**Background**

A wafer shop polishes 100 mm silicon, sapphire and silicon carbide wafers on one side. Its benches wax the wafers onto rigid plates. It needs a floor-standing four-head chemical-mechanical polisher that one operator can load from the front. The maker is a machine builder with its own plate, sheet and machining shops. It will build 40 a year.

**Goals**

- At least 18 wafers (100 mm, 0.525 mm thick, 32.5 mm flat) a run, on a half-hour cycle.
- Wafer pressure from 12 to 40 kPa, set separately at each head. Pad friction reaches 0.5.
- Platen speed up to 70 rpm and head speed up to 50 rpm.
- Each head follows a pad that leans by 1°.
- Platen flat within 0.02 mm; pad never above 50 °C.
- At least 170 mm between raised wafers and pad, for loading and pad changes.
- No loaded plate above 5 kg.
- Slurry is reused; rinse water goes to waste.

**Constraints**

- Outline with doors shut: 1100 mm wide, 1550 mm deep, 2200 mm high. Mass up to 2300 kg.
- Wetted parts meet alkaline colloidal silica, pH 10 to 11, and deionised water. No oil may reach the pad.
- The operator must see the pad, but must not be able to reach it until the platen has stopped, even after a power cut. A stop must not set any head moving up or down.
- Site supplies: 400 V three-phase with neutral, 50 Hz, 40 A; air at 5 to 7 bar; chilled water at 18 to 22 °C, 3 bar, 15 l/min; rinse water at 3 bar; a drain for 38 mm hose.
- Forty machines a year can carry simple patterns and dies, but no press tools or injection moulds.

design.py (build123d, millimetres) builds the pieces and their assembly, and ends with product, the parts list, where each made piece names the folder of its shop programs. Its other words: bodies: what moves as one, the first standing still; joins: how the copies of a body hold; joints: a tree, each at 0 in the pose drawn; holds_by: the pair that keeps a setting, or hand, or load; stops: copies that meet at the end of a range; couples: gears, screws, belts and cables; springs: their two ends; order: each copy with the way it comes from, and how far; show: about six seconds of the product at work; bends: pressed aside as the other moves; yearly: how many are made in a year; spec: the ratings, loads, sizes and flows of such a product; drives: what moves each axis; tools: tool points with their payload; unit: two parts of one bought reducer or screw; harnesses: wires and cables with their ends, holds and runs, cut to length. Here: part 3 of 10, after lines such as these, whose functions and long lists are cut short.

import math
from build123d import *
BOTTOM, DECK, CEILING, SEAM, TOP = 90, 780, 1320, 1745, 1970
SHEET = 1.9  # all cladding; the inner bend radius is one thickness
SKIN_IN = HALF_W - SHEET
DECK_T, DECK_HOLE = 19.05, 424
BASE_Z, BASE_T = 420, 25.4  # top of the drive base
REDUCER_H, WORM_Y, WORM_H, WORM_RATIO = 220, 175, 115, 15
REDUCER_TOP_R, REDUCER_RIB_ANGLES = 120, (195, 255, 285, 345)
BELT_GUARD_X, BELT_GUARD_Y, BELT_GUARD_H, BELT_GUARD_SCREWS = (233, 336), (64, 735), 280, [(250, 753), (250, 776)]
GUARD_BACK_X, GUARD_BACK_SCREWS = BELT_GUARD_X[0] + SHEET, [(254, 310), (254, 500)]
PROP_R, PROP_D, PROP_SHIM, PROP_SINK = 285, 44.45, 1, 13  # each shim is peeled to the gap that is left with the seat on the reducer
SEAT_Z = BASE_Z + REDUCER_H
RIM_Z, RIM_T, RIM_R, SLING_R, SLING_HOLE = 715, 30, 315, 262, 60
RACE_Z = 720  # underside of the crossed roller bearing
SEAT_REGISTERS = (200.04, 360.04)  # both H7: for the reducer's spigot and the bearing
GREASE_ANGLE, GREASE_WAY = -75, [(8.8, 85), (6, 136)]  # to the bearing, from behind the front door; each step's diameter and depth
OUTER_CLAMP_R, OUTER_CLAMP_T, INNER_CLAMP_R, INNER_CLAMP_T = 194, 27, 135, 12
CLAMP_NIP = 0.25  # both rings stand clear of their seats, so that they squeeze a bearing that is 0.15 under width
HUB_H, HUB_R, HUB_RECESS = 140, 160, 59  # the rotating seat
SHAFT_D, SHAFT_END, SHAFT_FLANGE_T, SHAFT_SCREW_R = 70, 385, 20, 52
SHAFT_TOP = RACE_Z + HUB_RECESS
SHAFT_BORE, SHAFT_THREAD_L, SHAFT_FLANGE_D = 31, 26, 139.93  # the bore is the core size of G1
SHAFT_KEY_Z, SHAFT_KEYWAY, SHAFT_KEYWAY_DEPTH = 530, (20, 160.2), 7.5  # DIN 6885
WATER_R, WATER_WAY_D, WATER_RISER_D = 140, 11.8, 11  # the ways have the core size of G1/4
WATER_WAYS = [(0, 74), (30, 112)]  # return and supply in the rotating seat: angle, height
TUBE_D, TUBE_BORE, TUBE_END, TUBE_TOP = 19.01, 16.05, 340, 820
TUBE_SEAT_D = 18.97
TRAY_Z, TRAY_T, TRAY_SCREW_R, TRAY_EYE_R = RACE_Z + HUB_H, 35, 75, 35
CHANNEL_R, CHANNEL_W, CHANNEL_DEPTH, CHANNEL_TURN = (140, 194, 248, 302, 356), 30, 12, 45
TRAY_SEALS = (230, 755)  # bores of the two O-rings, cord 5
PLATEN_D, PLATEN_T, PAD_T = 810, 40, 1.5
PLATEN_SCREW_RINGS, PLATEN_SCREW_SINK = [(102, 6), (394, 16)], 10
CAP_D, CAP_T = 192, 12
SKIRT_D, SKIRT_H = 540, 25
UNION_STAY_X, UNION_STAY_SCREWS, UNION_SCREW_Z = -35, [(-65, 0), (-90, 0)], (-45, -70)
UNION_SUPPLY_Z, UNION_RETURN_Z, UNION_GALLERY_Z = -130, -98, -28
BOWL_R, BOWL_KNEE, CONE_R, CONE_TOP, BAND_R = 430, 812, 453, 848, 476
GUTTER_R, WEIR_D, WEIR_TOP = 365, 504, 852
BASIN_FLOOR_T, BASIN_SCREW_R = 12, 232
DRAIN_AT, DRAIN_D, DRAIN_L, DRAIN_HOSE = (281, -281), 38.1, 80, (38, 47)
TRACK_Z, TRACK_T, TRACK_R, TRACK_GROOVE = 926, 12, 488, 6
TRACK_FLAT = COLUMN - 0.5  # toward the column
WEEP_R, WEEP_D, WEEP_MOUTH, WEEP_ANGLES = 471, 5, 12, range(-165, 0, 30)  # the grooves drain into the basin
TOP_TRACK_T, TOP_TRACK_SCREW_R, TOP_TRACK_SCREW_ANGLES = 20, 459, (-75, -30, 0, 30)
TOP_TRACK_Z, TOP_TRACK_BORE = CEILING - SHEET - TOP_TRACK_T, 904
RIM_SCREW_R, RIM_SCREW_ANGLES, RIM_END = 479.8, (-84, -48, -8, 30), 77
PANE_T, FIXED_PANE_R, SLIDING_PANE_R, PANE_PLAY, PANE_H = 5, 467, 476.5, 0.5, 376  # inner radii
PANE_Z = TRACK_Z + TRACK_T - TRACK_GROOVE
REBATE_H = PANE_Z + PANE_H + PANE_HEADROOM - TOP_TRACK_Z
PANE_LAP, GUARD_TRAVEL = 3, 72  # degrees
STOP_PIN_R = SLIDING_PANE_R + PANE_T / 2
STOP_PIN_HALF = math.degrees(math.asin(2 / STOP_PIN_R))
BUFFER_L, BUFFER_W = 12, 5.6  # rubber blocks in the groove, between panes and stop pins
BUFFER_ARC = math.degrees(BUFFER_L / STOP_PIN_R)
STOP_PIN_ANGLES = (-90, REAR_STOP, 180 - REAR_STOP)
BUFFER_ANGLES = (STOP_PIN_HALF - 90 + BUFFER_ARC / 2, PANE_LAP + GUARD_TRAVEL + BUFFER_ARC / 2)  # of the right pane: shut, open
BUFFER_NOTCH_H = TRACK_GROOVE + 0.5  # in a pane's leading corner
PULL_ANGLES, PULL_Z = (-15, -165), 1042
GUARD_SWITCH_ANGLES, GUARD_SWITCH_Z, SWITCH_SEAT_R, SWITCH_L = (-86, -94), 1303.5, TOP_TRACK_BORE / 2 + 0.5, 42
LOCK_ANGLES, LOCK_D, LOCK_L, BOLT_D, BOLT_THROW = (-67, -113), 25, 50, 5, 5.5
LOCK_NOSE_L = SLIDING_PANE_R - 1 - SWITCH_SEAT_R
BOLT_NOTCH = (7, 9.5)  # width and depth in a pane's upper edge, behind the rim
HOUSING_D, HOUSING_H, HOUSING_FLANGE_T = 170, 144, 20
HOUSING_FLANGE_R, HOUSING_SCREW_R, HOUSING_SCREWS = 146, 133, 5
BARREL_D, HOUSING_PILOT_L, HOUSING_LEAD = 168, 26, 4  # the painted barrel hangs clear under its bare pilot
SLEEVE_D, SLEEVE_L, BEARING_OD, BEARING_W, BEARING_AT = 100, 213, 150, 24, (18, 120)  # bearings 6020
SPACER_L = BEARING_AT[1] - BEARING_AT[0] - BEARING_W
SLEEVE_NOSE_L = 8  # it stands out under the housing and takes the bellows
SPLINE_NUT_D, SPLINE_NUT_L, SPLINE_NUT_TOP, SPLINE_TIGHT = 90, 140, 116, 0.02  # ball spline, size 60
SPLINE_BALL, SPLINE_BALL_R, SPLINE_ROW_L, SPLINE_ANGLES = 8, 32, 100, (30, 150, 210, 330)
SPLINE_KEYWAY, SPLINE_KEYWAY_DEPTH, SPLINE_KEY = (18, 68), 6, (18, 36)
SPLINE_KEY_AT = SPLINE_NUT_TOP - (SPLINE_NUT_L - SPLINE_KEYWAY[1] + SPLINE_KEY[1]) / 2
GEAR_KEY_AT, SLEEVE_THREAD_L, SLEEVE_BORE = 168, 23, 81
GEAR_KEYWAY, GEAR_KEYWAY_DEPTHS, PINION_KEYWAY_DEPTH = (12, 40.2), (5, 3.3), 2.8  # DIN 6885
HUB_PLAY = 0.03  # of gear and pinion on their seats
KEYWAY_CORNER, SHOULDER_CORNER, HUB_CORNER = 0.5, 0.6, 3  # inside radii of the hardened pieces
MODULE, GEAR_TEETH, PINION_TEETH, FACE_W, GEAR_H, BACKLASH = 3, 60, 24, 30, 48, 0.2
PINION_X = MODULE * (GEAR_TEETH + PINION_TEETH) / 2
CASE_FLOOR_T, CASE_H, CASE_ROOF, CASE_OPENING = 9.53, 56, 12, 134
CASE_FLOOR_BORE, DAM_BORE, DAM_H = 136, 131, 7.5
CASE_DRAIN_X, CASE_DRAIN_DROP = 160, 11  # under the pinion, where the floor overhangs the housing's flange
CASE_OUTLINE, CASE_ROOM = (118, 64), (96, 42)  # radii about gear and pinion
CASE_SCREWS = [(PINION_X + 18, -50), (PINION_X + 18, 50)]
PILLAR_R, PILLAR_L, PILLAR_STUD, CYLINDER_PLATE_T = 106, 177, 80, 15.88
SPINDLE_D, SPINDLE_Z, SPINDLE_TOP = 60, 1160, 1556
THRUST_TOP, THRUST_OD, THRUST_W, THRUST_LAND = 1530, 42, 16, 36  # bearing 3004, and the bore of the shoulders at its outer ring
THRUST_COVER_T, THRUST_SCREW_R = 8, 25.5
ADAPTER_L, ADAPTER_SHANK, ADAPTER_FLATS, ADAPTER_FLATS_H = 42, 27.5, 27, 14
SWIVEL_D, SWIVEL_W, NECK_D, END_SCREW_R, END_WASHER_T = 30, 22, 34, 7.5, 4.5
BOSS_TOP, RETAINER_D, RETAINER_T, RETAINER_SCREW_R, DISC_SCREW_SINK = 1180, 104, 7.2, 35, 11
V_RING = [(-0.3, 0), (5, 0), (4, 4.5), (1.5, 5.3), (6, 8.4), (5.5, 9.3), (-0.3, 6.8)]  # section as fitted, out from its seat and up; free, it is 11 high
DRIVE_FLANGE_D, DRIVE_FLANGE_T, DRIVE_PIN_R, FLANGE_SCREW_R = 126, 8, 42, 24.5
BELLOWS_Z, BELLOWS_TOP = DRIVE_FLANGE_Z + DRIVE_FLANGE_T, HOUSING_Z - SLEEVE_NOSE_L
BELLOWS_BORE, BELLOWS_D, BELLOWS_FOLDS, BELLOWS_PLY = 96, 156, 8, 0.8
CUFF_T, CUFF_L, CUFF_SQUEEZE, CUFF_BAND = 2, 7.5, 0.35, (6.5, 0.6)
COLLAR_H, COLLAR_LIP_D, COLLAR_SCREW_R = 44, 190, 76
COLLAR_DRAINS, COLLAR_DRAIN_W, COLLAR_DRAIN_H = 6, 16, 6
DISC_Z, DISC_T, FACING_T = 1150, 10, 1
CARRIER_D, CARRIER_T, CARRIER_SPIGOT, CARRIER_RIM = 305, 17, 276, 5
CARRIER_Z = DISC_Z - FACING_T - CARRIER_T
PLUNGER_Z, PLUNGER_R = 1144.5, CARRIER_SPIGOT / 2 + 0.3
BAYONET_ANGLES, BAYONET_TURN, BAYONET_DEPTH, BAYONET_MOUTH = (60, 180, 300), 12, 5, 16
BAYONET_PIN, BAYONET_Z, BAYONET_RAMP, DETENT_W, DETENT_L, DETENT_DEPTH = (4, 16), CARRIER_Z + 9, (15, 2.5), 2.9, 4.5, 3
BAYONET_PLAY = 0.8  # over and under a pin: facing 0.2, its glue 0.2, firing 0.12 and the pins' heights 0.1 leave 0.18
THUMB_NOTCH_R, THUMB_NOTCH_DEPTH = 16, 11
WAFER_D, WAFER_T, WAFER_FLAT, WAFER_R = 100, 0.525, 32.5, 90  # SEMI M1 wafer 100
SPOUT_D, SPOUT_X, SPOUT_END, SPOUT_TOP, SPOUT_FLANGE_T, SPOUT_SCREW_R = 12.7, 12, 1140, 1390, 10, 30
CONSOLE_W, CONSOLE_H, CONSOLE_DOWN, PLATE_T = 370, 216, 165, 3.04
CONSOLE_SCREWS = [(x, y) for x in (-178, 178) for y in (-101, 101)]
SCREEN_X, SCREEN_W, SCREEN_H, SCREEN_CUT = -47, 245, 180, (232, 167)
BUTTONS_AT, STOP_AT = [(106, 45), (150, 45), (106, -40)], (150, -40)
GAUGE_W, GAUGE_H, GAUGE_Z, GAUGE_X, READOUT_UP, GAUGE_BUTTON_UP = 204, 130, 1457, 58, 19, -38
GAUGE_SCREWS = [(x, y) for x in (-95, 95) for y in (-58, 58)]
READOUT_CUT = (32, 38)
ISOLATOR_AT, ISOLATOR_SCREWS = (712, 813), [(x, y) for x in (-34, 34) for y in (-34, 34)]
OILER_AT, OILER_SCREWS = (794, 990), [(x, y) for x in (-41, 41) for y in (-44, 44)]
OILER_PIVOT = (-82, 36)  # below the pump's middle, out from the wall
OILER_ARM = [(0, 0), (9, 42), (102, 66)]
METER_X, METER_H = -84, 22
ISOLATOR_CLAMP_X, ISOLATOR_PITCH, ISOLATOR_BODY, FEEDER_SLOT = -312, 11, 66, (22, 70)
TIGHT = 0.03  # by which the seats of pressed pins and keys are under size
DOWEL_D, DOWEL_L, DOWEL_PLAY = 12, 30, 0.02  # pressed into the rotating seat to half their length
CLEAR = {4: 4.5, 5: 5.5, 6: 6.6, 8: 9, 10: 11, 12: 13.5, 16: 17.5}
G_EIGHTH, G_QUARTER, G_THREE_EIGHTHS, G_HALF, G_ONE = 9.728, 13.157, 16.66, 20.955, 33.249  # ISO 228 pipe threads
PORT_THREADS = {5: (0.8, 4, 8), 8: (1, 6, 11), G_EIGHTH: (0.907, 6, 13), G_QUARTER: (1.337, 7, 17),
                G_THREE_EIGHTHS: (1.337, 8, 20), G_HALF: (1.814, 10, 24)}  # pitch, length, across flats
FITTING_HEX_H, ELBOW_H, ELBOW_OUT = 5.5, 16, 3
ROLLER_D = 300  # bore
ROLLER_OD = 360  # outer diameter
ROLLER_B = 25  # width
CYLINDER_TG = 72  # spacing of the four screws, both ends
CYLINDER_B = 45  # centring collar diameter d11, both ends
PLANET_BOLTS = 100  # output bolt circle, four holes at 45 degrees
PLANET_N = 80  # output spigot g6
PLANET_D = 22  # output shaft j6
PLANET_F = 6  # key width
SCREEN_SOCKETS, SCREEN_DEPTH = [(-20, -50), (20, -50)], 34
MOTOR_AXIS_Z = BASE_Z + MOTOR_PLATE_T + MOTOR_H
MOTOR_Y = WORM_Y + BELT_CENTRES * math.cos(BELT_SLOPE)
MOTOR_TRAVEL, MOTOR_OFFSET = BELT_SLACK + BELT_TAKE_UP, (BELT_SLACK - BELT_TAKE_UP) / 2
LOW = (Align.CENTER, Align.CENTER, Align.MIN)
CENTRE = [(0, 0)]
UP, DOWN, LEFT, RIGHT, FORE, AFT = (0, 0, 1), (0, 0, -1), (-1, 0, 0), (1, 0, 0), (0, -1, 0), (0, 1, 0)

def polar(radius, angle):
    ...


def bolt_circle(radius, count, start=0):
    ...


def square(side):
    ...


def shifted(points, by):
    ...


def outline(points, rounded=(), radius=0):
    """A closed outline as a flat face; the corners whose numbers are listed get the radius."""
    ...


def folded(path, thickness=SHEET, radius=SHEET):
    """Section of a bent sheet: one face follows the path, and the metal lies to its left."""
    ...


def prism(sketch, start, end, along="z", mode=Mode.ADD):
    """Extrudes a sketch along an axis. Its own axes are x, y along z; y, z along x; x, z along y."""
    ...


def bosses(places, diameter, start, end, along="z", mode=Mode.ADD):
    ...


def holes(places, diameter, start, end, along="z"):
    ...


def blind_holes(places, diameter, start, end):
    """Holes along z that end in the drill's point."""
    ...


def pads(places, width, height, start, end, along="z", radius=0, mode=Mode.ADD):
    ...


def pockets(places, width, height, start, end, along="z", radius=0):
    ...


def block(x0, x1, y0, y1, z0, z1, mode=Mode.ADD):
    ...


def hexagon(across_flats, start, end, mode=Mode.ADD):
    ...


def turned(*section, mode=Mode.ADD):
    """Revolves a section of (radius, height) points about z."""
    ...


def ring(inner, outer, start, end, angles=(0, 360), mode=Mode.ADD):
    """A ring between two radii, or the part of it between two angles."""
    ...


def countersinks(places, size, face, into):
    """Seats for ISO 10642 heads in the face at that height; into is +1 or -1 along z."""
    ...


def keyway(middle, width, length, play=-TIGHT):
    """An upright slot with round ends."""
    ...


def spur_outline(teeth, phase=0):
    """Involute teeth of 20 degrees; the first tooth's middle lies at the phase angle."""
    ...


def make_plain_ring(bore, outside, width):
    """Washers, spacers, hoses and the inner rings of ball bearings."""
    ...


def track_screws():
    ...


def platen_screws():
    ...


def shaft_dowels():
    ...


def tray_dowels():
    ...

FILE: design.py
def make_belt_guard_back():
    """Closes the guard behind and under the pulleys, and stays on when the guard is drawn out."""
    front, rear = BELT_GUARD_Y
    with BuildPart() as back:
        prism(folded([(BELT_GUARD_X[0], BELT_GUARD_H - 1), (BELT_GUARD_X[0], 0), (BELT_GUARD_X[1] - SHEET - 1, 0)]), front + 1, rear - 1, "y")
        holes([(WORM_Y, WORM_H)], 58, BELT_GUARD_X[0], GUARD_BACK_X, "x")
        pockets([(MOTOR_Y - MOTOR_OFFSET, MOTOR_AXIS_Z - BASE_Z)], 56 + MOTOR_TRAVEL, 56, BELT_GUARD_X[0], GUARD_BACK_X, "x", 28)
        holes(GUARD_BACK_SCREWS, CLEAR[5], 0, SHEET)
    return back.part


def make_prop_rod():
    length = RIM_Z - BASE_Z - PROP_SHIM
    with BuildPart() as rod:
        Cylinder(PROP_D / 2, length, align=LOW)
        chamfer(rod.edges().filter_by(GeomType.CIRCLE), 1)
        holes(CENTRE, 12, 0, 29)
        holes(CENTRE, 12, length - 28, length)
    return rod.part


def make_fixed_seat():
    rim, top, race = RIM_Z - SEAT_Z, RIM_Z + RIM_T - SEAT_Z, RACE_Z - SEAT_Z
    register, bore = (diameter / 2 for diameter in SEAT_REGISTERS)
    with BuildPart() as seat:
        section = [(60, 5), (register, 5), (register, 0), (155, 0), (205, rim), (RIM_R, rim), (RIM_R, top), (bore + 1, top),
                   (bore, top - 1), (bore, race), (170, race), (170, 62), (142, 20), (60, 20)]
        revolve(Plane.XZ * outline(section, (4, 11, 12), 10), Axis.Z)
        holes(bolt_circle(REDUCER_TOP_R, 6), CLEAR[12], 0, 20)
        holes(bolt_circle(PROP_R, 4), CLEAR[12], rim, top)
        holes(bolt_circle(PROP_R, 4), 20, top - PROP_SINK, top)
        holes(bolt_circle(OUTER_CLAMP_R, 12), 8, top - 20, top)
        holes(bolt_circle(SLING_R, 4, 45), SLING_HOLE, rim, top)
        with Locations(Rot(0, 0, GREASE_ANGLE) * Pos(RIM_R, 0, race + ROLLER_B / 2) * Rot(0, -90, 0)):
            for diameter, depth in ((G_EIGHTH, 9), *GREASE_WAY):  # G1/8 for the nipple
                Cylinder(diameter / 2, depth, align=LOW, mode=Mode.SUBTRACT)
            with Locations((0, 0, GREASE_WAY[0][1])):  # the larger drill's point
                Cone(GREASE_WAY[0][0] / 2, 0, 0.3 * GREASE_WAY[0][0], align=LOW, mode=Mode.SUBTRACT)
    return seat.part


def make_grease_nipple():  # DIN 71412 A
    with BuildPart() as nipple:
        fitting_stud(G_EIGHTH)
        turned((0, FITTING_HEX_H), (3.6, FITTING_HEX_H), (2.4, 8), (2.4, 9), (3.25, 10.5), (2.3, 13), (0, 13))
        holes(CENTRE, 2, -PORT_THREADS[G_EIGHTH][1], 13)
    return nipple.part


def make_outer_clamp_ring():
    with BuildPart() as clamp:
        turned((170, 0), (ROLLER_OD / 2 - 2, 0), (ROLLER_OD / 2 - 1, CLAMP_NIP), (207, CLAMP_NIP), (207, OUTER_CLAMP_T),
               (181, OUTER_CLAMP_T), (180, OUTER_CLAMP_T - 1), (180, 8), (170, 8))
        holes(bolt_circle(OUTER_CLAMP_R, 12), CLEAR[8], 0, OUTER_CLAMP_T)
    return clamp.part


def make_inner_clamp_ring():
    with BuildPart() as clamp:
        ring(120, 158, 0, INNER_CLAMP_T)
        holes(bolt_circle(INNER_CLAMP_R, 8), CLEAR[8], 0, INNER_CLAMP_T)
    return clamp.part


def make_seat_blank():
    """The rotating seat as turned."""
    with BuildPart() as blank:
        turned((115, CLAMP_NIP), (ROLLER_D / 2 - 1, CLAMP_NIP), (ROLLER_D / 2, CLAMP_NIP + 1), (ROLLER_D / 2, ROLLER_B),
               (HUB_R, ROLLER_B), (HUB_R, HUB_H - 4), (HUB_R - 2, HUB_H),
               (49.94, HUB_H), (49.94, HUB_H + 4), (49, HUB_H + 5), (0, HUB_H + 5), (0, 122), (TUBE_SEAT_D / 2, 122), (TUBE_SEAT_D / 2, 85), (15, 85),
               (15, HUB_RECESS), (70, HUB_RECESS), (70, HUB_RECESS - 4), (112, HUB_RECESS - 4))
    return blank.part


def make_rotating_seat():
    with BuildPart() as seat:
        add(make_seat_blank())
        holes(bolt_circle(INNER_CLAMP_R, 8), 8, 0, 18)
        holes(bolt_circle(SHAFT_SCREW_R, 6, 30), 12, HUB_RECESS, HUB_RECESS + 26)
        holes(bolt_circle(TRAY_SCREW_R, 6), 12, HUB_H - 26, HUB_H)
        holes(shaft_dowels(), DOWEL_D - TIGHT, HUB_RECESS, HUB_RECESS + DOWEL_L / 2 + 3)
        holes(tray_dowels(), DOWEL_D - TIGHT, HUB_H - DOWEL_L / 2 - 3, HUB_H)
        for angle, height in WATER_WAYS:
            with Locations(Rot(0, 0, angle) * Pos(HUB_R, 0, height) * Rot(0, -90, 0)):
                Cylinder(WATER_WAY_D / 2, HUB_R, align=LOW, mode=Mode.SUBTRACT)
                Cylinder(G_QUARTER / 2, 12, align=LOW, mode=Mode.SUBTRACT)  # G1/4, plugged
            holes([polar(WATER_R, angle)], WATER_RISER_D, height, HUB_H)
            holes([polar(WATER_R, angle)], 20, HUB_H - 1.5, HUB_H)
    return seat.part


def make_platen_shaft():
    top, radius = SHAFT_TOP - SHAFT_END, SHAFT_D / 2 - 0.01
    with BuildPart() as shaft:
        turned((G_ONE / 2, 0), (radius - 2, 0), (radius, 4), (radius, top - SHAFT_FLANGE_T - 3), (radius + 3, top - SHAFT_FLANGE_T),
               (SHAFT_FLANGE_D / 2, top - SHAFT_FLANGE_T), (SHAFT_FLANGE_D / 2, top - 1), (69, top), (SHAFT_BORE / 2, top),
               (SHAFT_BORE / 2, SHAFT_THREAD_L), (G_ONE / 2, SHAFT_THREAD_L))  # G1 for the rotary union
        holes(CENTRE, 47, top - 2.3, top)  # the O-ring leans on this wall
        holes(bolt_circle(SHAFT_SCREW_R, 6, 30), CLEAR[12], top - SHAFT_FLANGE_T, top)
        holes(shaft_dowels(), DOWEL_D + DOWEL_PLAY, top - SHAFT_FLANGE_T, top)
        prism(keyway(SHAFT_KEY_Z - SHAFT_END, *SHAFT_KEYWAY), SHAFT_D / 2 - SHAFT_KEYWAY_DEPTH, SHAFT_D / 2, "x", Mode.SUBTRACT)
    return shaft.part


def make_centre_tube():
    with BuildPart() as tube:
        ring(TUBE_BORE / 2, TUBE_D / 2, 0, TUBE_TOP - TUBE_END)
    return tube.part


def make_tray_disc():
    """The cooling tray as turned, with its register and the grooves of both O-rings."""
    with BuildPart() as disc:
        turned((0, 6), (50, 6), (50, 0), (PLATEN_D / 2 - 1, 0), (PLATEN_D / 2, 1), (PLATEN_D / 2, TRAY_T), (0, TRAY_T))
        for bore in TRAY_SEALS:
            ring(bore / 2 - 0.8, bore / 2 + 5.8, TRAY_T - 3.9, TRAY_T, mode=Mode.SUBTRACT)
    return disc.part


def make_cooling_tray():
    """The water winds outward through five rings and comes back by the radial channel on +x."""
    floor, half = TRAY_T - CHANNEL_DEPTH, CHANNEL_W / 2
    ends = [math.degrees(math.asin(CHANNEL_TURN / radius)) for radius in CHANNEL_R]
    with BuildPart() as tray:
        add(make_tray_disc())
        with BuildSketch(Plane.XY.offset(floor)):
            for k, (radius, end) in enumerate(zip(CHANNEL_R, ends)):
                last = k == len(CHANNEL_R) - 1
                SlotArc(Edge.make_circle(radius, start_angle=end, end_angle=180), CHANNEL_W)
                SlotArc(Edge.make_circle(radius, start_angle=180, end_angle=360 if last else 360 - end), CHANNEL_W)
                side = 1 if k % 2 else -1
                a, b = ((radius, 0), (WATER_R, 0)) if last else (polar(radius, side * end), polar(CHANNEL_R[k + 1], side * ends[k + 1]))
                SlotCenterPoint((Vector(a) + Vector(b)) / 2, a, CHANNEL_W)
        extrude(amount=CHANNEL_DEPTH, dir=UP, mode=Mode.SUBTRACT)
        holes([polar(WATER_R, angle) for angle, _ in WATER_WAYS], WATER_RISER_D, 0, floor)
        holes(tray_dowels(), DOWEL_D + DOWEL_PLAY, 0, TRAY_T)
        holes(bolt_circle(TRAY_SCREW_R, 6), CLEAR[12], 0, TRAY_T)
        holes(platen_screws(), CLEAR[8], 0, TRAY_T)
        holes(platen_screws(), 15, 0, PLATEN_SCREW_SINK)
        holes(CENTRE, 8, 6, TRAY_T)
        holes(bolt_circle(TRAY_EYE_R, 2), 12, 6, TRAY_T)  # M12 for the eyes that lift tray and platen, under the cap
    return tray.part


def make_platen():
    with BuildPart() as platen:
        turned((90, 0), (PLATEN_D / 2, 0), (PLATEN_D / 2, PLATEN_T - 1), (PLATEN_D / 2 - 1, PLATEN_T),
               (CAP_D / 2, PLATEN_T), (CAP_D / 2, PLATEN_T - CAP_T), (90, PLATEN_T - CAP_T))
        holes(platen_screws(), 8, 0, 20)
    return platen.part


def make_platen_cap():
    with BuildPart() as cap:
        ring(CLEAR[8] / 2, CAP_D / 2 - 0.2, 0, CAP_T)
        countersinks(CENTRE, 8, CAP_T, -1)
    return cap.part


def make_platen_skirt():
    with BuildPart() as skirt:
        ring(SKIRT_D / 2 - SHEET, SKIRT_D / 2, 0, SKIRT_H)
    return skirt.part


def make_union_rotor():
    with BuildPart() as rotor:
        turned((0, 18), (G_ONE / 2, 18), (G_ONE / 2, 0), (20, 0), (20, -40), (24, -40), (24, -50), (20, -50), (20, -80), (0, -80))
        hexagon(46, -14, 0)
        holes(CENTRE, 16, -80, 18)
        holes(CENTRE, 19.2, TUBE_END - SHAFT_END - 2, 18)  # socket for the centre tube, which can't drop out of its seat
        holes(CENTRE, 26, UNION_GALLERY_Z - 5, 18)
        for along in "xy":
            holes([(0, UNION_GALLERY_Z)], 8, -21, 21, along)
    return rotor.part


def make_union_housing():
    with BuildPart() as housing:
        pads(CENTRE, -2 * UNION_STAY_X, -2 * UNION_STAY_X, -150, -20, radius=18)
        turned((0, -20), (20.1, -20), (20.1, -39.9), (24.1, -39.9), (24.1, -50.1), (20.1, -50.1), (20.1, -80.1), (0, -80.1), mode=Mode.SUBTRACT)
        holes([(0, UNION_SUPPLY_Z), (0, UNION_RETURN_Z)], G_HALF, 20, -UNION_STAY_X, "y")  # G1/2
        holes([(0, UNION_SUPPLY_Z)], 14, 0, 20, "y")
        holes(CENTRE, 16, UNION_SUPPLY_Z - 8, -80)
        ring(20, 30, UNION_GALLERY_Z - 4.5, UNION_GALLERY_Z + 4.5, mode=Mode.SUBTRACT)
        holes([(0, 29)], 8, UNION_RETURN_Z, UNION_GALLERY_Z + 4)
        holes([(0, z) for z in UNION_SCREW_Z], 6, UNION_STAY_X, UNION_STAY_X + 10, "x")
    return housing.part


def make_union_stay():
    """Keeps the union's housing from turning."""
    top = BASE_Z - BASE_T - SHAFT_END
    with BuildPart() as stay:
        prism(folded([(UNION_STAY_X, -82), (UNION_STAY_X, top), (-102, top)], PLATE_T, 4), -15, 15, "y")
        holes(UNION_STAY_SCREWS, CLEAR[6], top - PLATE_T, top)
        holes([(0, z) for z in UNION_SCREW_Z], CLEAR[6], UNION_STAY_X - PLATE_T, UNION_STAY_X, "x")
    return stay.part


# ======== Basin and guard ========

def make_basin_bowl():
    with BuildPart() as bowl:
        section = folded([(GUTTER_R, 0), (BOWL_R, 0), (BOWL_R, BOWL_KNEE - DECK), (CONE_R, CONE_TOP - DECK), (BAND_R, CONE_TOP - DECK)], SHEET, 3)
        revolve(Plane.XZ * section, Axis.Z)
        holes([DRAIN_AT], DRAIN_D, 0, SHEET)
    return bowl.part


def make_basin_floor():  # it falls toward the gutter
    with BuildPart() as floor:
        turned((DECK_HOLE / 2, 0), (GUTTER_R, 0), (GUTTER_R, 3), (WEIR_D / 2 + 6, BASIN_FLOOR_T), (DECK_HOLE / 2, BASIN_FLOOR_T))
        holes(bolt_circle(BASIN_SCREW_R, 6), CLEAR[8], 0, BASIN_FLOOR_T)
    return floor.part


def make_basin_weir():
    with BuildPart() as weir:
        ring(WEIR_D / 2 - SHEET, WEIR_D / 2, 0, WEIR_TOP - DECK - BASIN_FLOOR_T)
    return weir.part


def make_basin_band():
    with BuildPart() as band:
        ring(BAND_R - SHEET, BAND_R, 0, TRACK_Z - CONE_TOP - SHEET)
    return band.part


def make_drain_spigot():
    with BuildPart() as spigot:
        ring(DRAIN_D / 2 - 1.5, DRAIN_D / 2, -DRAIN_L, 0)
    return spigot.part


def make_hose_clip(hose):
    with BuildPart() as clip:
        ring(hose / 2, hose / 2 + 0.8, 0, 12)
        bosses([(-hose / 2 - 4.6, 6)], 9, -12, 12, "y")
    return clip.part


def make_lower_track():
    with BuildPart() as track:
        ring(462, TRACK_R, 0, TRACK_T)
        for radius in (FIXED_PANE_R, SLIDING_PANE_R):
            ring(radius - PANE_PLAY, radius + PANE_T + PANE_PLAY, TRACK_T - TRACK_GROOVE, TRACK_T, mode=Mode.SUBTRACT)
        block(-TRACK_R, TRACK_R, TRACK_FLAT, TRACK_R, 0, TRACK_T, Mode.SUBTRACT)
        holes([polar(STOP_PIN_R, angle) for angle in STOP_PIN_ANGLES], 4 - TIGHT, 0, TRACK_T)
        for diameter, floor in ((WEEP_D, 0), (WEEP_MOUTH, TRACK_T - TRACK_GROOVE - 1)):
            holes([polar(WEEP_R, angle) for angle in WEEP_ANGLES], diameter, floor, TRACK_T)
    return track.part


def pane_rebate():
    """Takes the fixed pane's upper edge, and runs out at both ends."""
    with BuildSketch() as rebate:
        SlotArc(Edge.make_circle(FIXED_PANE_R + 11.9, start_angle=0, end_angle=180), 24)
    return rebate.sketch


def switch_flats():  # seats for the guard locks and the nuts of the door switches
    with BuildSketch() as flats:
        with Locations(*[Rot(0, 0, angle) * Pos(SWITCH_SEAT_R - 10, 0) for angle in GUARD_SWITCH_ANGLES + LOCK_ANGLES]):
            RectangleRounded(20, 30, 6)
    return flats.sketch


def make_top_track():
    with BuildPart() as track:
        ring(TOP_TRACK_BORE / 2, SLIDING_PANE_R - PANE_PLAY, 0, TOP_TRACK_T)
        prism(pane_rebate(), 0, REBATE_H, mode=Mode.SUBTRACT)
        prism(switch_flats(), 0, TOP_TRACK_T, mode=Mode.SUBTRACT)
        holes(track_screws(), 4, TOP_TRACK_T - 12, TOP_TRACK_T)
        with Locations(*[Rot(0, 0, angle) * Pos(SWITCH_SEAT_R, 0, GUARD_SWITCH_Z - TOP_TRACK_Z) * Rot(0, 90, 0) for angle in GUARD_SWITCH_ANGLES + LOCK_ANGLES]):
            Cylinder(4, 30, align=LOW, mode=Mode.SUBTRACT)  # M8 x 1 for the door switches and guard locks
    return track.part


def make_right_guard_rim():
    """Outer wall of the upper groove; it comes off to free the sliding pane."""
    with BuildPart() as rim:
        ring(SLIDING_PANE_R, TRACK_R, 0, TOP_TRACK_T, (-90, RIM_END))
        ring(SLIDING_PANE_R - 1, SLIDING_PANE_R + PANE_T + PANE_PLAY, 0, REBATE_H, mode=Mode.SUBTRACT)
        holes([polar(RIM_SCREW_R, angle) for angle in RIM_SCREW_ANGLES], 4, 0, TOP_TRACK_T)
    return rim.part


def make_left_guard_rim():
    return mirror(make_right_guard_rim(), Plane.YZ)


def make_fixed_pane():
    with BuildPart() as pane:
        ring(FIXED_PANE_R, FIXED_PANE_R + PANE_T, 0, PANE_H, (0, 180))
    return pane.part


def bolt_notch():
    width, depth = BOLT_NOTCH
    with BuildSketch() as notch:
        SlotOverall(2 * depth, width, rotation=90)
    return notch.sketch


def make_right_pane():
    with BuildPart() as pane:
        ring(SLIDING_PANE_R, SLIDING_PANE_R + PANE_T, 0, PANE_H, (STOP_PIN_HALF - 90, PANE_LAP))
        ring(SLIDING_PANE_R - 1, SLIDING_PANE_R + PANE_T + 1, 0, BUFFER_NOTCH_H, (-90, BUFFER_ANGLES[0] + BUFFER_ARC / 2), Mode.SUBTRACT)
        extrude(Rot(0, 0, LOCK_ANGLES[0]) * Pos(STOP_PIN_R, 0, PANE_H) * (Plane.YZ * bolt_notch()), amount=PANE_T, both=True, mode=Mode.SUBTRACT)
        with Locations(Rot(0, 0, GUARD_SWITCH_ANGLES[0]) * Pos(SLIDING_PANE_R + 3, 0, GUARD_SWITCH_Z - PANE_Z) * Rot(0, -90, 0)):
            Cylinder(3.05, 4, align=LOW, mode=Mode.SUBTRACT)  # for the switch's magnet
        with Locations(Rot(0, 0, PULL_ANGLES[0]) * Pos(SLIDING_PANE_R, 0, PULL_Z - PANE_Z) * Rot(0, 90, 0)):
            Cylinder(4, 3 * PANE_T, mode=Mode.SUBTRACT)
    return pane.part


def make_left_pane():
    return mirror(make_right_pane(), Plane.YZ)


def make_pane_pull():
    with BuildPart() as pull:
        turned((0, -PANE_T + 0.5), (3.95, -PANE_T + 0.5), (3.95, 0), (6, 0), (6, 6), (8, 9), (8, 13), (7, 14), (0, 14))
    return pull.part


def make_pane_buffer():
    with BuildPart() as buffer:
        Box(BUFFER_W, BUFFER_L, TRACK_GROOVE, align=LOW)
    return buffer.part


def make_guard_lock():  # it seats on z = 0, with its threaded nose toward -z
    with BuildPart() as lock:
        turned((0, -LOCK_NOSE_L), (4, -LOCK_NOSE_L), (4, 0), (9, 0), (9, 6), (LOCK_D / 2, 6), (LOCK_D / 2, LOCK_L - 2), (LOCK_D / 2 - 2, LOCK_L), (0, LOCK_L))
        hexagon(19, 0, 6)
        holes(CENTRE, BOLT_D + 0.1, -LOCK_NOSE_L, 10)
        holes(CENTRE, 10.1, 10, 30 + BOLT_THROW)
    return lock.part


def make_guard_bolt():  # drawn shot by its spring; the solenoid draws it back
    tip, radius = -LOCK_NOSE_L - BOLT_THROW, BOLT_D / 2
    with BuildPart() as bolt:
        turned((0, tip), (radius - 0.5, tip), (radius, tip + 0.5), (radius, 10), (5, 10), (5, 30), (0, 30))
    return bolt.part


def make_spout_flange():
    with BuildPart() as flange:
        Cylinder(38, SPOUT_FLANGE_T, align=LOW)
        holes([(-SPOUT_X, 0), (SPOUT_X, 0)], SPOUT_D, 0, SPOUT_FLANGE_T)
        holes(bolt_circle(SPOUT_SCREW_R, 2, 90), CLEAR[6], 0, SPOUT_FLANGE_T)
    return flange.part


def make_spout():  # one for slurry, one for rinse water
    with BuildPart() as spout:
        ring(SPOUT_D / 2 - 1.5, SPOUT_D / 2, 0, SPOUT_TOP - SPOUT_END)
    return spout.part


# ======== Heads ========

def housing_screws(angle=0):
    """They stand between the pillars and beside the pinion's case, where a key can swing."""
    return bolt_circle(HOUSING_SCREW_R, HOUSING_SCREWS, angle + 180 / HOUSING_SCREWS)


def make_spindle_housing():  # its pilot lies wholly in the head plate, and is set in jointing compound
    barrel, pilot, flange = BARREL_D / 2, HOUSING_D / 2 - 0.02, HOUSING_H - HOUSING_FLANGE_T
    with BuildPart() as housing:
        turned((65, 0), (barrel - 1, 0), (barrel, 1), (barrel, flange - HOUSING_PILOT_L - HOUSING_LEAD), (pilot, flange - HOUSING_PILOT_L),
               (pilot, flange), (HOUSING_FLANGE_R, flange), (HOUSING_FLANGE_R, HOUSING_H),
               (BEARING_OD / 2 + 1, HOUSING_H), (BEARING_OD / 2, HOUSING_H - 1), (BEARING_OD / 2, BEARING_AT[0]),
               (68, BEARING_AT[0]), (68, 17), (60, 17), (60, 12), (65, 12))
        holes(housing_screws(), CLEAR[12], flange, HOUSING_H)
        holes(bolt_circle(PILLAR_R, 4, 45), 10, flange, HOUSING_H)
    return housing.part

def make_drive_sleeve():
    outside, seat, bore, nose = SLEEVE_D / 2, (SPLINE_NUT_D - SPLINE_TIGHT) / 2, SLEEVE_BORE / 2, -SLEEVE_NOSE_L
    with BuildPart() as sleeve:
        turned((seat + 1, nose), (outside - 0.5, nose), (outside, nose + 0.5), (outside, 0), (54, 0), (55, 2), (55, BEARING_AT[0]), (outside, BEARING_AT[0]),
               (outside, SLEEVE_L - 1.5), (outside - 1.5, SLEEVE_L), (bore, SLEEVE_L), (bore, SPLINE_NUT_TOP), (seat, SPLINE_NUT_TOP), (seat, nose + 2))
        prism(keyway(SPLINE_KEY_AT, *SPLINE_KEY), bore, outside, "x", Mode.SUBTRACT)
        prism(keyway(GEAR_KEY_AT, *GEAR_KEYWAY), outside - GEAR_KEYWAY_DEPTHS[0], outside, "x", Mode.SUBTRACT)
    return sleeve.part


def spline_rows():
    return [polar(SPLINE_BALL_R, angle) for angle in SPLINE_ANGLES]


def make_spline_nut():  # it rolls under the pad's drag and the head's torque; each row of balls is drawn as a rod
    half, radius = SPLINE_NUT_L / 2, SPLINE_NUT_D / 2
    with BuildPart() as nut:
        ring(SPINDLE_D / 2 + 1, radius, -half, half)
        chamfer(nut.edges().filter_by(GeomType.CIRCLE), 1)
        bosses(spline_rows(), SPLINE_BALL - 0.06, -SPLINE_ROW_L / 2, SPLINE_ROW_L / 2)
        prism(keyway(0, *SPLINE_KEYWAY, 0), radius - SPLINE_KEYWAY_DEPTH, radius, "x", Mode.SUBTRACT)
    return nut.part


def make_spline_key():  # it drives the nut and, at the upper end of its keyway, keeps it against the sleeve's shoulder
    with BuildPart() as key:
        pads(CENTRE, *SPLINE_KEY, 0, 10, "x", SPLINE_KEY[0] / 2)
    return key.part


def make_inner_spacer():
    with BuildPart() as spacer:
        ring(SLEEVE_D / 2 + 0.1, 56, 0, SPACER_L)
    return spacer.part


def make_outer_spacer():
    with BuildPart() as spacer:
        ring(69, BEARING_OD / 2 - 0.1, 0, SPACER_L)
    return spacer.part


def make_head_gear():
    bore, web, reach = (SLEEVE_D + HUB_PLAY) / 2, GEAR_H - FACE_W, SLEEVE_D / 2 + GEAR_KEYWAY_DEPTHS[1]
    with BuildPart() as gear:
        prism(spur_outline(GEAR_TEETH), web, GEAR_H)
        revolve(Plane.XZ * outline([(0, 0), (57, 0), (62, 3), (62, web), (70, web), (70, GEAR_H), (0, GEAR_H)], (3,), HUB_CORNER), Axis.Z)
        turned((0, 0), (bore + 1, 0), (bore, 1), (bore, GEAR_H), (0, GEAR_H), mode=Mode.SUBTRACT)
        pockets([(reach / 2, 0)], reach, GEAR_KEYWAY[0], 0, GEAR_H, radius=KEYWAY_CORNER)
    return gear.part


def make_pinion():
    reach = PLANET_D / 2 + PINION_KEYWAY_DEPTH
    with BuildPart() as pinion:
        prism(spur_outline(PINION_TEETH, 180 / PINION_TEETH), 0, FACE_W)
        holes(CENTRE, PLANET_D + HUB_PLAY, 0, FACE_W)
        pockets([(0, -reach / 2)], PLANET_F + HUB_PLAY, reach, 0, FACE_W, radius=KEYWAY_CORNER)
    return pinion.part


def gear_case_plan(gear_radius, pinion_radius):
    with BuildSketch() as plan:
        Circle(gear_radius)
        with Locations((PINION_X, 0)):
            Circle(pinion_radius)
        fillet([corner for corner in plan.vertices() if abs(corner.Y) > 1], 12)
    return plan.sketch


def make_case_floor():  # laid in flange sealant on both faces; it also holds down the upper bearing's outer ring
    with BuildPart() as floor:
        prism(gear_case_plan(*CASE_OUTLINE), 0, CASE_FLOOR_T)
        holes(CENTRE, CASE_FLOOR_BORE, 0, CASE_FLOOR_T)
        holes(bolt_circle(PILLAR_R, 4, 45), 10.2, 0, CASE_FLOOR_T)
        holes(CASE_SCREWS, CLEAR[6], 0, CASE_FLOOR_T)
        holes([(CASE_DRAIN_X, 0)], G_EIGHTH, 0, CASE_FLOOR_T)  # G1/8: the spent oil runs off to the catch bottle
    return floor.part


def make_oil_dam():  # bonded into the case floor, it keeps the gears' spent oil off the bearing
    seat_r = CASE_FLOOR_BORE / 2 - 0.08
    with BuildPart() as dam:
        turned((DAM_BORE / 2, -6), (seat_r, -6), (seat_r, 0), (seat_r + 2, 0), (seat_r + 2, DAM_H), (DAM_BORE / 2, DAM_H))
    return dam.part


def make_gear_case():
    with BuildPart() as case:
        prism(gear_case_plan(*CASE_OUTLINE), 0, CASE_H)
        prism(gear_case_plan(*CASE_ROOM), 0, CASE_H - CASE_ROOF, mode=Mode.SUBTRACT)
        holes(CENTRE, CASE_OPENING, 0, CASE_H)
        holes([(PINION_X, 0)], PLANET_N, 0, CASE_H)
        holes(bolt_circle(PILLAR_R, 4, 45), 10.2, 0, CASE_H)
        holes(shifted(bolt_circle(PLANET_BOLTS / 2, 4, 45), (PINION_X, 0)), 6, CASE_H - 17, CASE_H)
        holes(CASE_SCREWS, 6, 0, 14)
        holes([(METER_X, 0)], 8, CASE_H - CASE_ROOF, CASE_H)  # M8 x 1 for the meter, which drips oil on the gear
    return case.part


def make_pillar():  # its stud clamps the gear case to the housing
    with BuildPart() as pillar:
        hexagon(22.225, 0, PILLAR_L)
        turned((0, 0), (0, -PILLAR_STUD), (4, -PILLAR_STUD), (5, 1 - PILLAR_STUD), (5, 0))
        holes(CENTRE, 10, PILLAR_L - 20, PILLAR_L)
    return pillar.part


def make_cylinder_plate():  # ISO 15552 front face, bore 80
    with BuildPart() as plate:
        pads(CENTRE, 176, 176, 0, CYLINDER_PLATE_T, radius=13)
        pockets([(PINION_X, 0)], 100, 104, 0, CYLINDER_PLATE_T, radius=10)  # the servo motor passes
        holes(CENTRE, CYLINDER_B + 0.3, 0, CYLINDER_PLATE_T)
        holes([*bolt_circle(PILLAR_R, 4, 45), *square(CYLINDER_TG)], CLEAR[10], 0, CYLINDER_PLATE_T)
    return plate.part


def flange_screws():  # the ball grooves pass between them
    return bolt_circle(FLANGE_SCREW_R, 6)


def thrust_screws():
    return bolt_circle(THRUST_SCREW_R, 4)


def make_spindle():  # a length of the ground spline shaft that comes with its nut, with both ends machined
    radius, top, seat, land = SPINDLE_D / 2, SPINDLE_TOP - SPINDLE_Z, THRUST_OD / 2, THRUST_LAND / 2
    shoulder, thrust = BELLOWS_Z - SPINDLE_Z, THRUST_TOP - THRUST_W - SPINDLE_Z
    with BuildPart() as spindle:
        section = [(0, 0), (SWIVEL_D / 2 - 0.5, 0), (SWIVEL_D / 2, 1), (SWIVEL_D / 2, SWIVEL_W), (NECK_D / 2, SWIVEL_W), (NECK_D / 2, shoulder), (radius, shoulder),
                   (radius, top - 3), (radius - 1, top), (seat + 0.5, top), (seat, top - 1), (seat, thrust), (land, thrust), (land, thrust - 15), (0, thrust - 15)]
        revolve(Plane.XZ * outline(section, (3, 5, 11, 13), SHOULDER_CORNER), Axis.Z)
        holes(spline_rows(), SPLINE_BALL, shoulder, top)
        blind_holes(bolt_circle(END_SCREW_R, 2, 90), 5, 0, 16)
        blind_holes(flange_screws(), 6, shoulder, shoulder + 16)
        blind_holes(thrust_screws(), 5, top, top - 12)
    return spindle.part


def spanner_flats():
    with BuildSketch() as flats:
        with PolarLocations(ADAPTER_FLATS / 2, 2):
            RectangleRounded(15, 44, 7, align=(Align.MIN, Align.CENTER))
    return flats.sketch


def make_rod_adapter():  # M20 x 1.5 for the cylinder's rod, M20 x 1 for the lock nut
    with BuildPart() as adapter:
        turned((0, -ADAPTER_SHANK), (9, -ADAPTER_SHANK), (10, 1 - ADAPTER_SHANK), (10, 0), (13, 0), (15.5, 2), (15.5, ADAPTER_L), (10, ADAPTER_L), (10, 10), (0, 10))
        prism(spanner_flats(), ADAPTER_L - ADAPTER_FLATS_H, ADAPTER_L, mode=Mode.SUBTRACT)
    return adapter.part


def make_thrust_cover():
    bore, spigot, rim, foot = THRUST_LAND / 2, THRUST_OD / 2 - 0.05, SPINDLE_D / 2 + 1, THRUST_TOP - SPINDLE_TOP
    with BuildPart() as cover:
        turned((bore, foot), (spigot, foot), (spigot, 0), (rim, 0), (rim, THRUST_COVER_T), (bore, THRUST_COVER_T))
        holes(thrust_screws(), CLEAR[5], 0, THRUST_COVER_T)
    return cover.part


def make_drive_flange():
    with BuildPart() as flange:
        ring(NECK_D / 2 + 0.1, DRIVE_FLANGE_D / 2, 0, DRIVE_FLANGE_T)
        chamfer(flange.edges().group_by(Axis.Z)[-1].sort_by(SortBy.LENGTH).filter_by(GeomType.CIRCLE)[0], SHOULDER_CORNER)
        holes(flange_screws(), CLEAR[6], 0, DRIVE_FLANGE_T)
        countersinks(flange_screws(), 6, 0, 1)
        holes(bolt_circle(DRIVE_PIN_R, 2), 10 - TIGHT, 0, DRIVE_FLANGE_T)
    return flange.part


def make_bellows():  # closed, between the lands on its two cuffs; it breathes through the spline nut, which has no seals
    height, steps = BELLOWS_TOP - BELLOWS_Z - BELLOWS_PLY, 2 * BELLOWS_FOLDS
    folds = [((BELLOWS_D if k % 2 else BELLOWS_BORE) / 2, height * k / steps) for k in range(1, steps)]
    under = [(DRIVE_FLANGE_D / 2 - CUFF_T, 0), (DRIVE_FLANGE_D / 2 + CUFF_T, 0), *folds, (SLEEVE_D / 2 + CUFF_T, height), (SLEEVE_D / 2 - CUFF_T, height)]
    with BuildPart() as bellows:
        with BuildSketch(Plane.XZ):
            for leaf in zip(under, under[1:]):
                (r0, z0), (r1, z1) = sorted(leaf)
                Polygon((r0, z0), (r1, z1), (r1, z1 + BELLOWS_PLY), (r0, z0 + BELLOWS_PLY), align=None)
        revolve(axis=Axis.Z)
    return bellows.part


def make_cuff(seat):
    """Its clamp squeezes it onto the seat."""
    return make_plain_ring(seat - 2 * CUFF_SQUEEZE, seat + 2 * CUFF_T, CUFF_L)


def make_cuff_clamp(seat):
    radius, (width, band) = seat / 2 + CUFF_T, CUFF_BAND
    with BuildPart() as clamp:
        ring(radius, radius + band, (CUFF_L - width) / 2, (CUFF_L + width) / 2)
        ring(radius, radius + 3 * band, (CUFF_L - width) / 2, (CUFF_L + width) / 2, (80, 100))  # the hooked overlap
    return clamp.part


def make_swivel_inner():
    with BuildPart() as inner:
        Sphere(20.35)
        ring(SWIVEL_D / 2, 25, -SWIVEL_W / 2, SWIVEL_W / 2, mode=Mode.INTERSECT)
        chamfer(inner.edges().filter_by(GeomType.CIRCLE).group_by(SortBy.RADIUS)[0], SHOULDER_CORNER)
    return inner.part


def make_swivel_outer():
    with BuildPart() as outer:
        Cylinder(23.5, 18)
        Sphere(20.4, mode=Mode.SUBTRACT)
    return outer.part


def make_end_washer():  # its two screws keep it from turning
    with BuildPart() as washer:
        Cylinder(NECK_D / 2, END_WASHER_T, align=LOW)
        holes(bolt_circle(END_SCREW_R, 2, 90), CLEAR[5], 0, 4.5)
        countersinks(bolt_circle(END_SCREW_R, 2, 90), 5, 0, 1)
    return washer.part


def make_retaining_plate():
    with BuildPart() as plate:
        ring(21, RETAINER_D / 2, 0, RETAINER_T)
        holes(bolt_circle(RETAINER_SCREW_R, 4, 45), 6, 0, RETAINER_T)
        holes(bolt_circle(DRIVE_PIN_R, 2), 11.2, 0, RETAINER_T)
    return plate.part


def make_swivel_seal():  # stretched onto the retaining plate, its lip follows the drive flange and shuts the tilt gap
    with BuildPart() as seal:
        turned(*shifted(V_RING, (RETAINER_D / 2, 0)))
    return seal.part


def thumb_notches():  # they bare the carrier's rim, by which it is turned
    with BuildSketch() as notches:
        with PolarLocations(CARRIER_D / 2 - THUMB_NOTCH_DEPTH + THUMB_NOTCH_R, 2, 90):
            Circle(THUMB_NOTCH_R)
    return notches.sketch


def make_pressure_disc():
    boss, ridge = BOSS_TOP - DISC_Z, CARRIER_Z + CARRIER_RIM + 0.5 - DISC_Z
    with BuildPart() as disc:
        turned((0, 0), (PLUNGER_R, 0), (PLUNGER_R, ridge + 1), (PLUNGER_R + 1, ridge), (CARRIER_D / 2, ridge), (CARRIER_D / 2, DISC_T - 1),
               (CARRIER_D / 2 - 1, DISC_T), (HOUSING_D / 2, DISC_T), (HOUSING_D / 2, boss), (23.5, boss), (23.5, boss - 18), (20, boss - 18), (20, 4), (0, 4))
        holes(bolt_circle(RETAINER_SCREW_R, 4, 45), CLEAR[6], 0, boss)
        holes(bolt_circle(RETAINER_SCREW_R, 4, 45), 11, 0, DISC_SCREW_SINK)
        holes(bolt_circle(DRIVE_PIN_R, 2), 12, boss - 6, boss)
        holes(bolt_circle(COLLAR_SCREW_R, 3), 5, boss - 12, boss)
        prism(thumb_notches(), ridge, DISC_T, mode=Mode.SUBTRACT)
        with PolarLocations(PLUNGER_R - 1, len(BAYONET_ANGLES), BAYONET_ANGLES[0]):
            with Locations(Location((0, 0, BAYONET_Z - DISC_Z), (0, 90, 0))):
                Cylinder((BAYONET_PIN[0] - TIGHT) / 2, 16, align=LOW, mode=Mode.SUBTRACT)
        with Locations((PLUNGER_R - 1, 0)):
            with Locations(Location((0, 0, PLUNGER_Z - DISC_Z), (0, 90, 0))):
                Cylinder(3, 16, align=LOW, mode=Mode.SUBTRACT)  # M6 for the ball plunger
    return disc.part


def collar_drains():  # level with the disc's top, so that no slurry stays in the collar
    with BuildSketch() as drains:
        with PolarLocations(COLLAR_SCREW_R, COLLAR_DRAINS, 180 / COLLAR_DRAINS):
            SlotOverall(40, COLLAR_DRAIN_W)
    return drains.sketch


def make_splash_collar():
    outside = HOUSING_D / 2
    with BuildPart() as collar:
        turned((68, 0), (outside, 0), (outside, COLLAR_H - 3), (COLLAR_LIP_D / 2, COLLAR_H - 3), (COLLAR_LIP_D / 2, COLLAR_H),
               (outside - 3, COLLAR_H), (outside - 3, 4), (68, 4))
        holes(bolt_circle(COLLAR_SCREW_R, 3), CLEAR[5], 0, 4)
        prism(collar_drains(), 0, COLLAR_DRAIN_H, mode=Mode.SUBTRACT)
    return collar.part


def make_friction_facing():
    with BuildPart() as facing:
        ring(45, CARRIER_SPIGOT / 2 - 2, 0, FACING_T)
    return facing.part


def cut_bayonet():
    """Three mouths, each with a ramp into its slot, and the detent's flute, whose edges lie on the ground spigot."""
    spigot, level, half = CARRIER_SPIGOT / 2, BAYONET_Z - CARRIER_Z, BAYONET_PIN[0] / 2 + BAYONET_PLAY
    floor, (run, rise) = spigot - BAYONET_DEPTH, BAYONET_RAMP
    ramp = outline([(0, level), (0, level + half + rise), (-run, level + half), (-run, level)])
    for angle in BAYONET_ANGLES:
        mouth = angle + BAYONET_TURN
        ring(floor, spigot + 1, level - half, level + half, (angle, mouth), Mode.SUBTRACT)
        with Locations(Rot(0, 0, angle) * Location((floor, 0, level), (0, 90, 0))):
            Cylinder(half, BAYONET_DEPTH + 1, align=LOW, mode=Mode.SUBTRACT)
        holes([polar(floor + BAYONET_MOUTH / 2 - 0.5, mouth)], BAYONET_MOUTH, level - half, CARRIER_T + 1)
        extrude(Rot(0, 0, mouth) * (Plane.YZ.offset(floor) * ramp), amount=BAYONET_DEPTH + 1, dir=polar(1, mouth), mode=Mode.SUBTRACT)
    pockets([(0, PLUNGER_Z - CARRIER_Z + BAYONET_PLAY / 2)], DETENT_W, DETENT_L, spigot - DETENT_DEPTH, spigot + 1, "x", DETENT_W / 2)


def make_carrier():  # it is turned onto three pins and hangs on them until the pad lifts it to the facing, as drawn; a ball plunger keeps it from turning back
    spigot = CARRIER_SPIGOT / 2
    with BuildPart() as carrier:
        turned((0, 0), (CARRIER_D / 2 - 0.5, 0), (CARRIER_D / 2, 0.5), (CARRIER_D / 2, CARRIER_RIM), (spigot, CARRIER_RIM),
               (spigot, CARRIER_T - 1), (spigot - 1, CARRIER_T), (0, CARRIER_T))
        cut_bayonet()
    return carrier.part


def make_ball_plunger():
    with BuildPart() as plunger:
        bosses(CENTRE, 6, -14, 0)
        with Locations((0, 0, -0.75)):
            Sphere(1.75)
        pockets(CENTRE, 8, 1, -14, -12.8)
    return plunger.part


def make_wafer():
    with BuildPart() as wafer:
        Cylinder(WAFER_D / 2, WAFER_T, align=LOW)
        block(math.sqrt(WAFER_D ** 2 - WAFER_FLAT ** 2) / 2, WAFER_D, -WAFER_D, WAFER_D, 0, WAFER_T, Mode.SUBTRACT)
    return wafer.part


# ======== Controls and fittings; each lies on its wall at z = 0 and faces +z, with y up ========

def button_holes(places):
    """IEC 60947-5-1 size D22, with the notch that keeps a button from turning."""
    holes(places, 22.3, 0, PLATE_T)
    pockets(shifted(places, (0, 10.95)), 3.2, 4, 0, PLATE_T)


def make_control_plate():
    with BuildPart() as plate:
        pads(CENTRE, CONSOLE_W, CONSOLE_H, 0, PLATE_T, radius=4)
        pockets([(SCREEN_X, 0)], *SCREEN_CUT, 0, PLATE_T)
        button_holes([*BUTTONS_AT, STOP_AT])
        holes(CONSOLE_SCREWS, CLEAR[4], 0, PLATE_T)
    return plate.part


def make_touch_panel():
    with BuildPart() as panel:
        pads(CENTRE, SCREEN_W, SCREEN_H, 0, 5, radius=4)
        chamfer(panel.edges().group_by(Axis.Z)[-1], 1.5)
        pads(CENTRE, SCREEN_CUT[0] - 0.2, SCREEN_CUT[1] - 0.2, -SCREEN_DEPTH, 0)
        pockets(SCREEN_SOCKETS, 20, 18, -SCREEN_DEPTH, 1 - SCREEN_DEPTH)
        pads([(-70, 0), (70, 0)], 20, SCREEN_CUT[1] + 1, -PLATE_T - 2, -PLATE_T)  # spring clamps
        pockets(CENTRE, 212, 138, 3.5, 5)
    return panel.part


def make_window(width, height):
    with BuildPart() as window:
        Box(width, height, 1.2, align=LOW)
    return window.part


def make_gauge_plate():
    with BuildPart() as plate:
        pads(CENTRE, GAUGE_W, GAUGE_H, 0, PLATE_T, radius=3)
        pockets([(x, READOUT_UP) for x in (-GAUGE_X, GAUGE_X)], *READOUT_CUT, 0, PLATE_T)
        button_holes([(x, GAUGE_BUTTON_UP) for x in (-GAUGE_X, GAUGE_X)])
        holes(GAUGE_SCREWS, CLEAR[4], 0, PLATE_T)
    return plate.part


def make_pressure_readout():
    with BuildPart() as readout:
        pads(CENTRE, 38, 46, 0, 4, radius=2)
        pads(CENTRE, READOUT_CUT[0] - 0.2, READOUT_CUT[1] - 0.2, -30, 0)
        pads(CENTRE, READOUT_CUT[0] + 1, 14, -PLATE_T - 2, -PLATE_T)  # spring catches
        bosses(CENTRE, 10, -42, -30)  # push-in port for 4 mm tube
        holes(CENTRE, 4, -42, -30)
        pockets(CENTRE, 30, 34, 2.6, 4)
    return readout.part


def make_isolator_plate():
    with BuildPart() as plate:
        pads(CENTRE, 104, 100, 0, 7, radius=4)
        ring(36, 40, 7, 9)
        holes(CENTRE, 10.1, 0, 7)
        holes(ISOLATOR_SCREWS, CLEAR[4], 0, 7)
    return plate.part


def make_isolator_knob():
    with BuildPart() as knob:
        bosses(CENTRE, 66, 7.1, 14)
        pads(CENTRE, 16, 70, 14, 34, radius=6)
        bosses(CENTRE, 10, -30, 7.1)
    return knob.part


def make_isolator_switch():
    with BuildPart() as switch:
        pads(CENTRE, 84, 84, -14, 0, radius=6)
        pads(CENTRE, ISOLATOR_BODY, ISOLATOR_BODY, -82, -14, radius=4)
        for side in (-1, 1):  # wire entries
            holes([(k * ISOLATOR_PITCH, -SKIN_IN - ISOLATOR_CLAMP_X) for k in range(-2, 3)], 7, side * 22, side * ISOLATOR_BODY / 2, "y")
        holes(CENTRE, 10.1, -28.2, 0)
        holes(ISOLATOR_SCREWS, 4, -12, 0)
    return switch.part


def make_oiler_tank():
    with BuildPart() as tank:
        pads(CENTRE, 102, 112, 0, 5, radius=8)
        pads([(0, 29)], 60, 58, -68, 62, "y", 6)
        bosses([(0, 29)], 46, 62, 74, "y")  # filler cap
        bosses([(0, 29)], 14, 74, 79, "y")
        pockets([(8, 0)], 16, 72, 56.8, 58)
        holes(OILER_SCREWS, CLEAR[6], 0, 5)
    return tank.part


def make_oiler_head():
    with BuildPart() as head:
        bosses([(0, 29)], 54, -102, -68, "y")
        fillet(head.edges().group_by(Axis.Y)[0], 12)
        bosses([(0, OILER_PIVOT[0])], 13, -SHEET, 6)  # outlet through the wall, M8 x 1
        holes([(0, OILER_PIVOT[0])], 8, -SHEET, 7)
        block(-3.1, 3.1, -102, -70, 26, 60, Mode.SUBTRACT)
        holes([OILER_PIVOT], 6.1, -12, 12, "x")
    return head.part


def make_oiler_lever():
    with BuildPart() as lever:
        with BuildLine(Plane.YZ) as arm:
            FilletPolyline(*OILER_ARM, radius=14)
        with BuildSketch(Plane(arm.line @ 0, z_dir=arm.line % 0)):
            Circle(2.9)
        sweep()
        bosses(CENTRE, 14, -3, 3, "x")
        bosses(CENTRE, 6, -11.9, 11.9, "x")
    return lever.part


def make_oiler_grip():
    with BuildPart() as grip:
        turned((0, 0), (6, 0), (10, 38), (8, 46), (0, 48))
    return grip.part
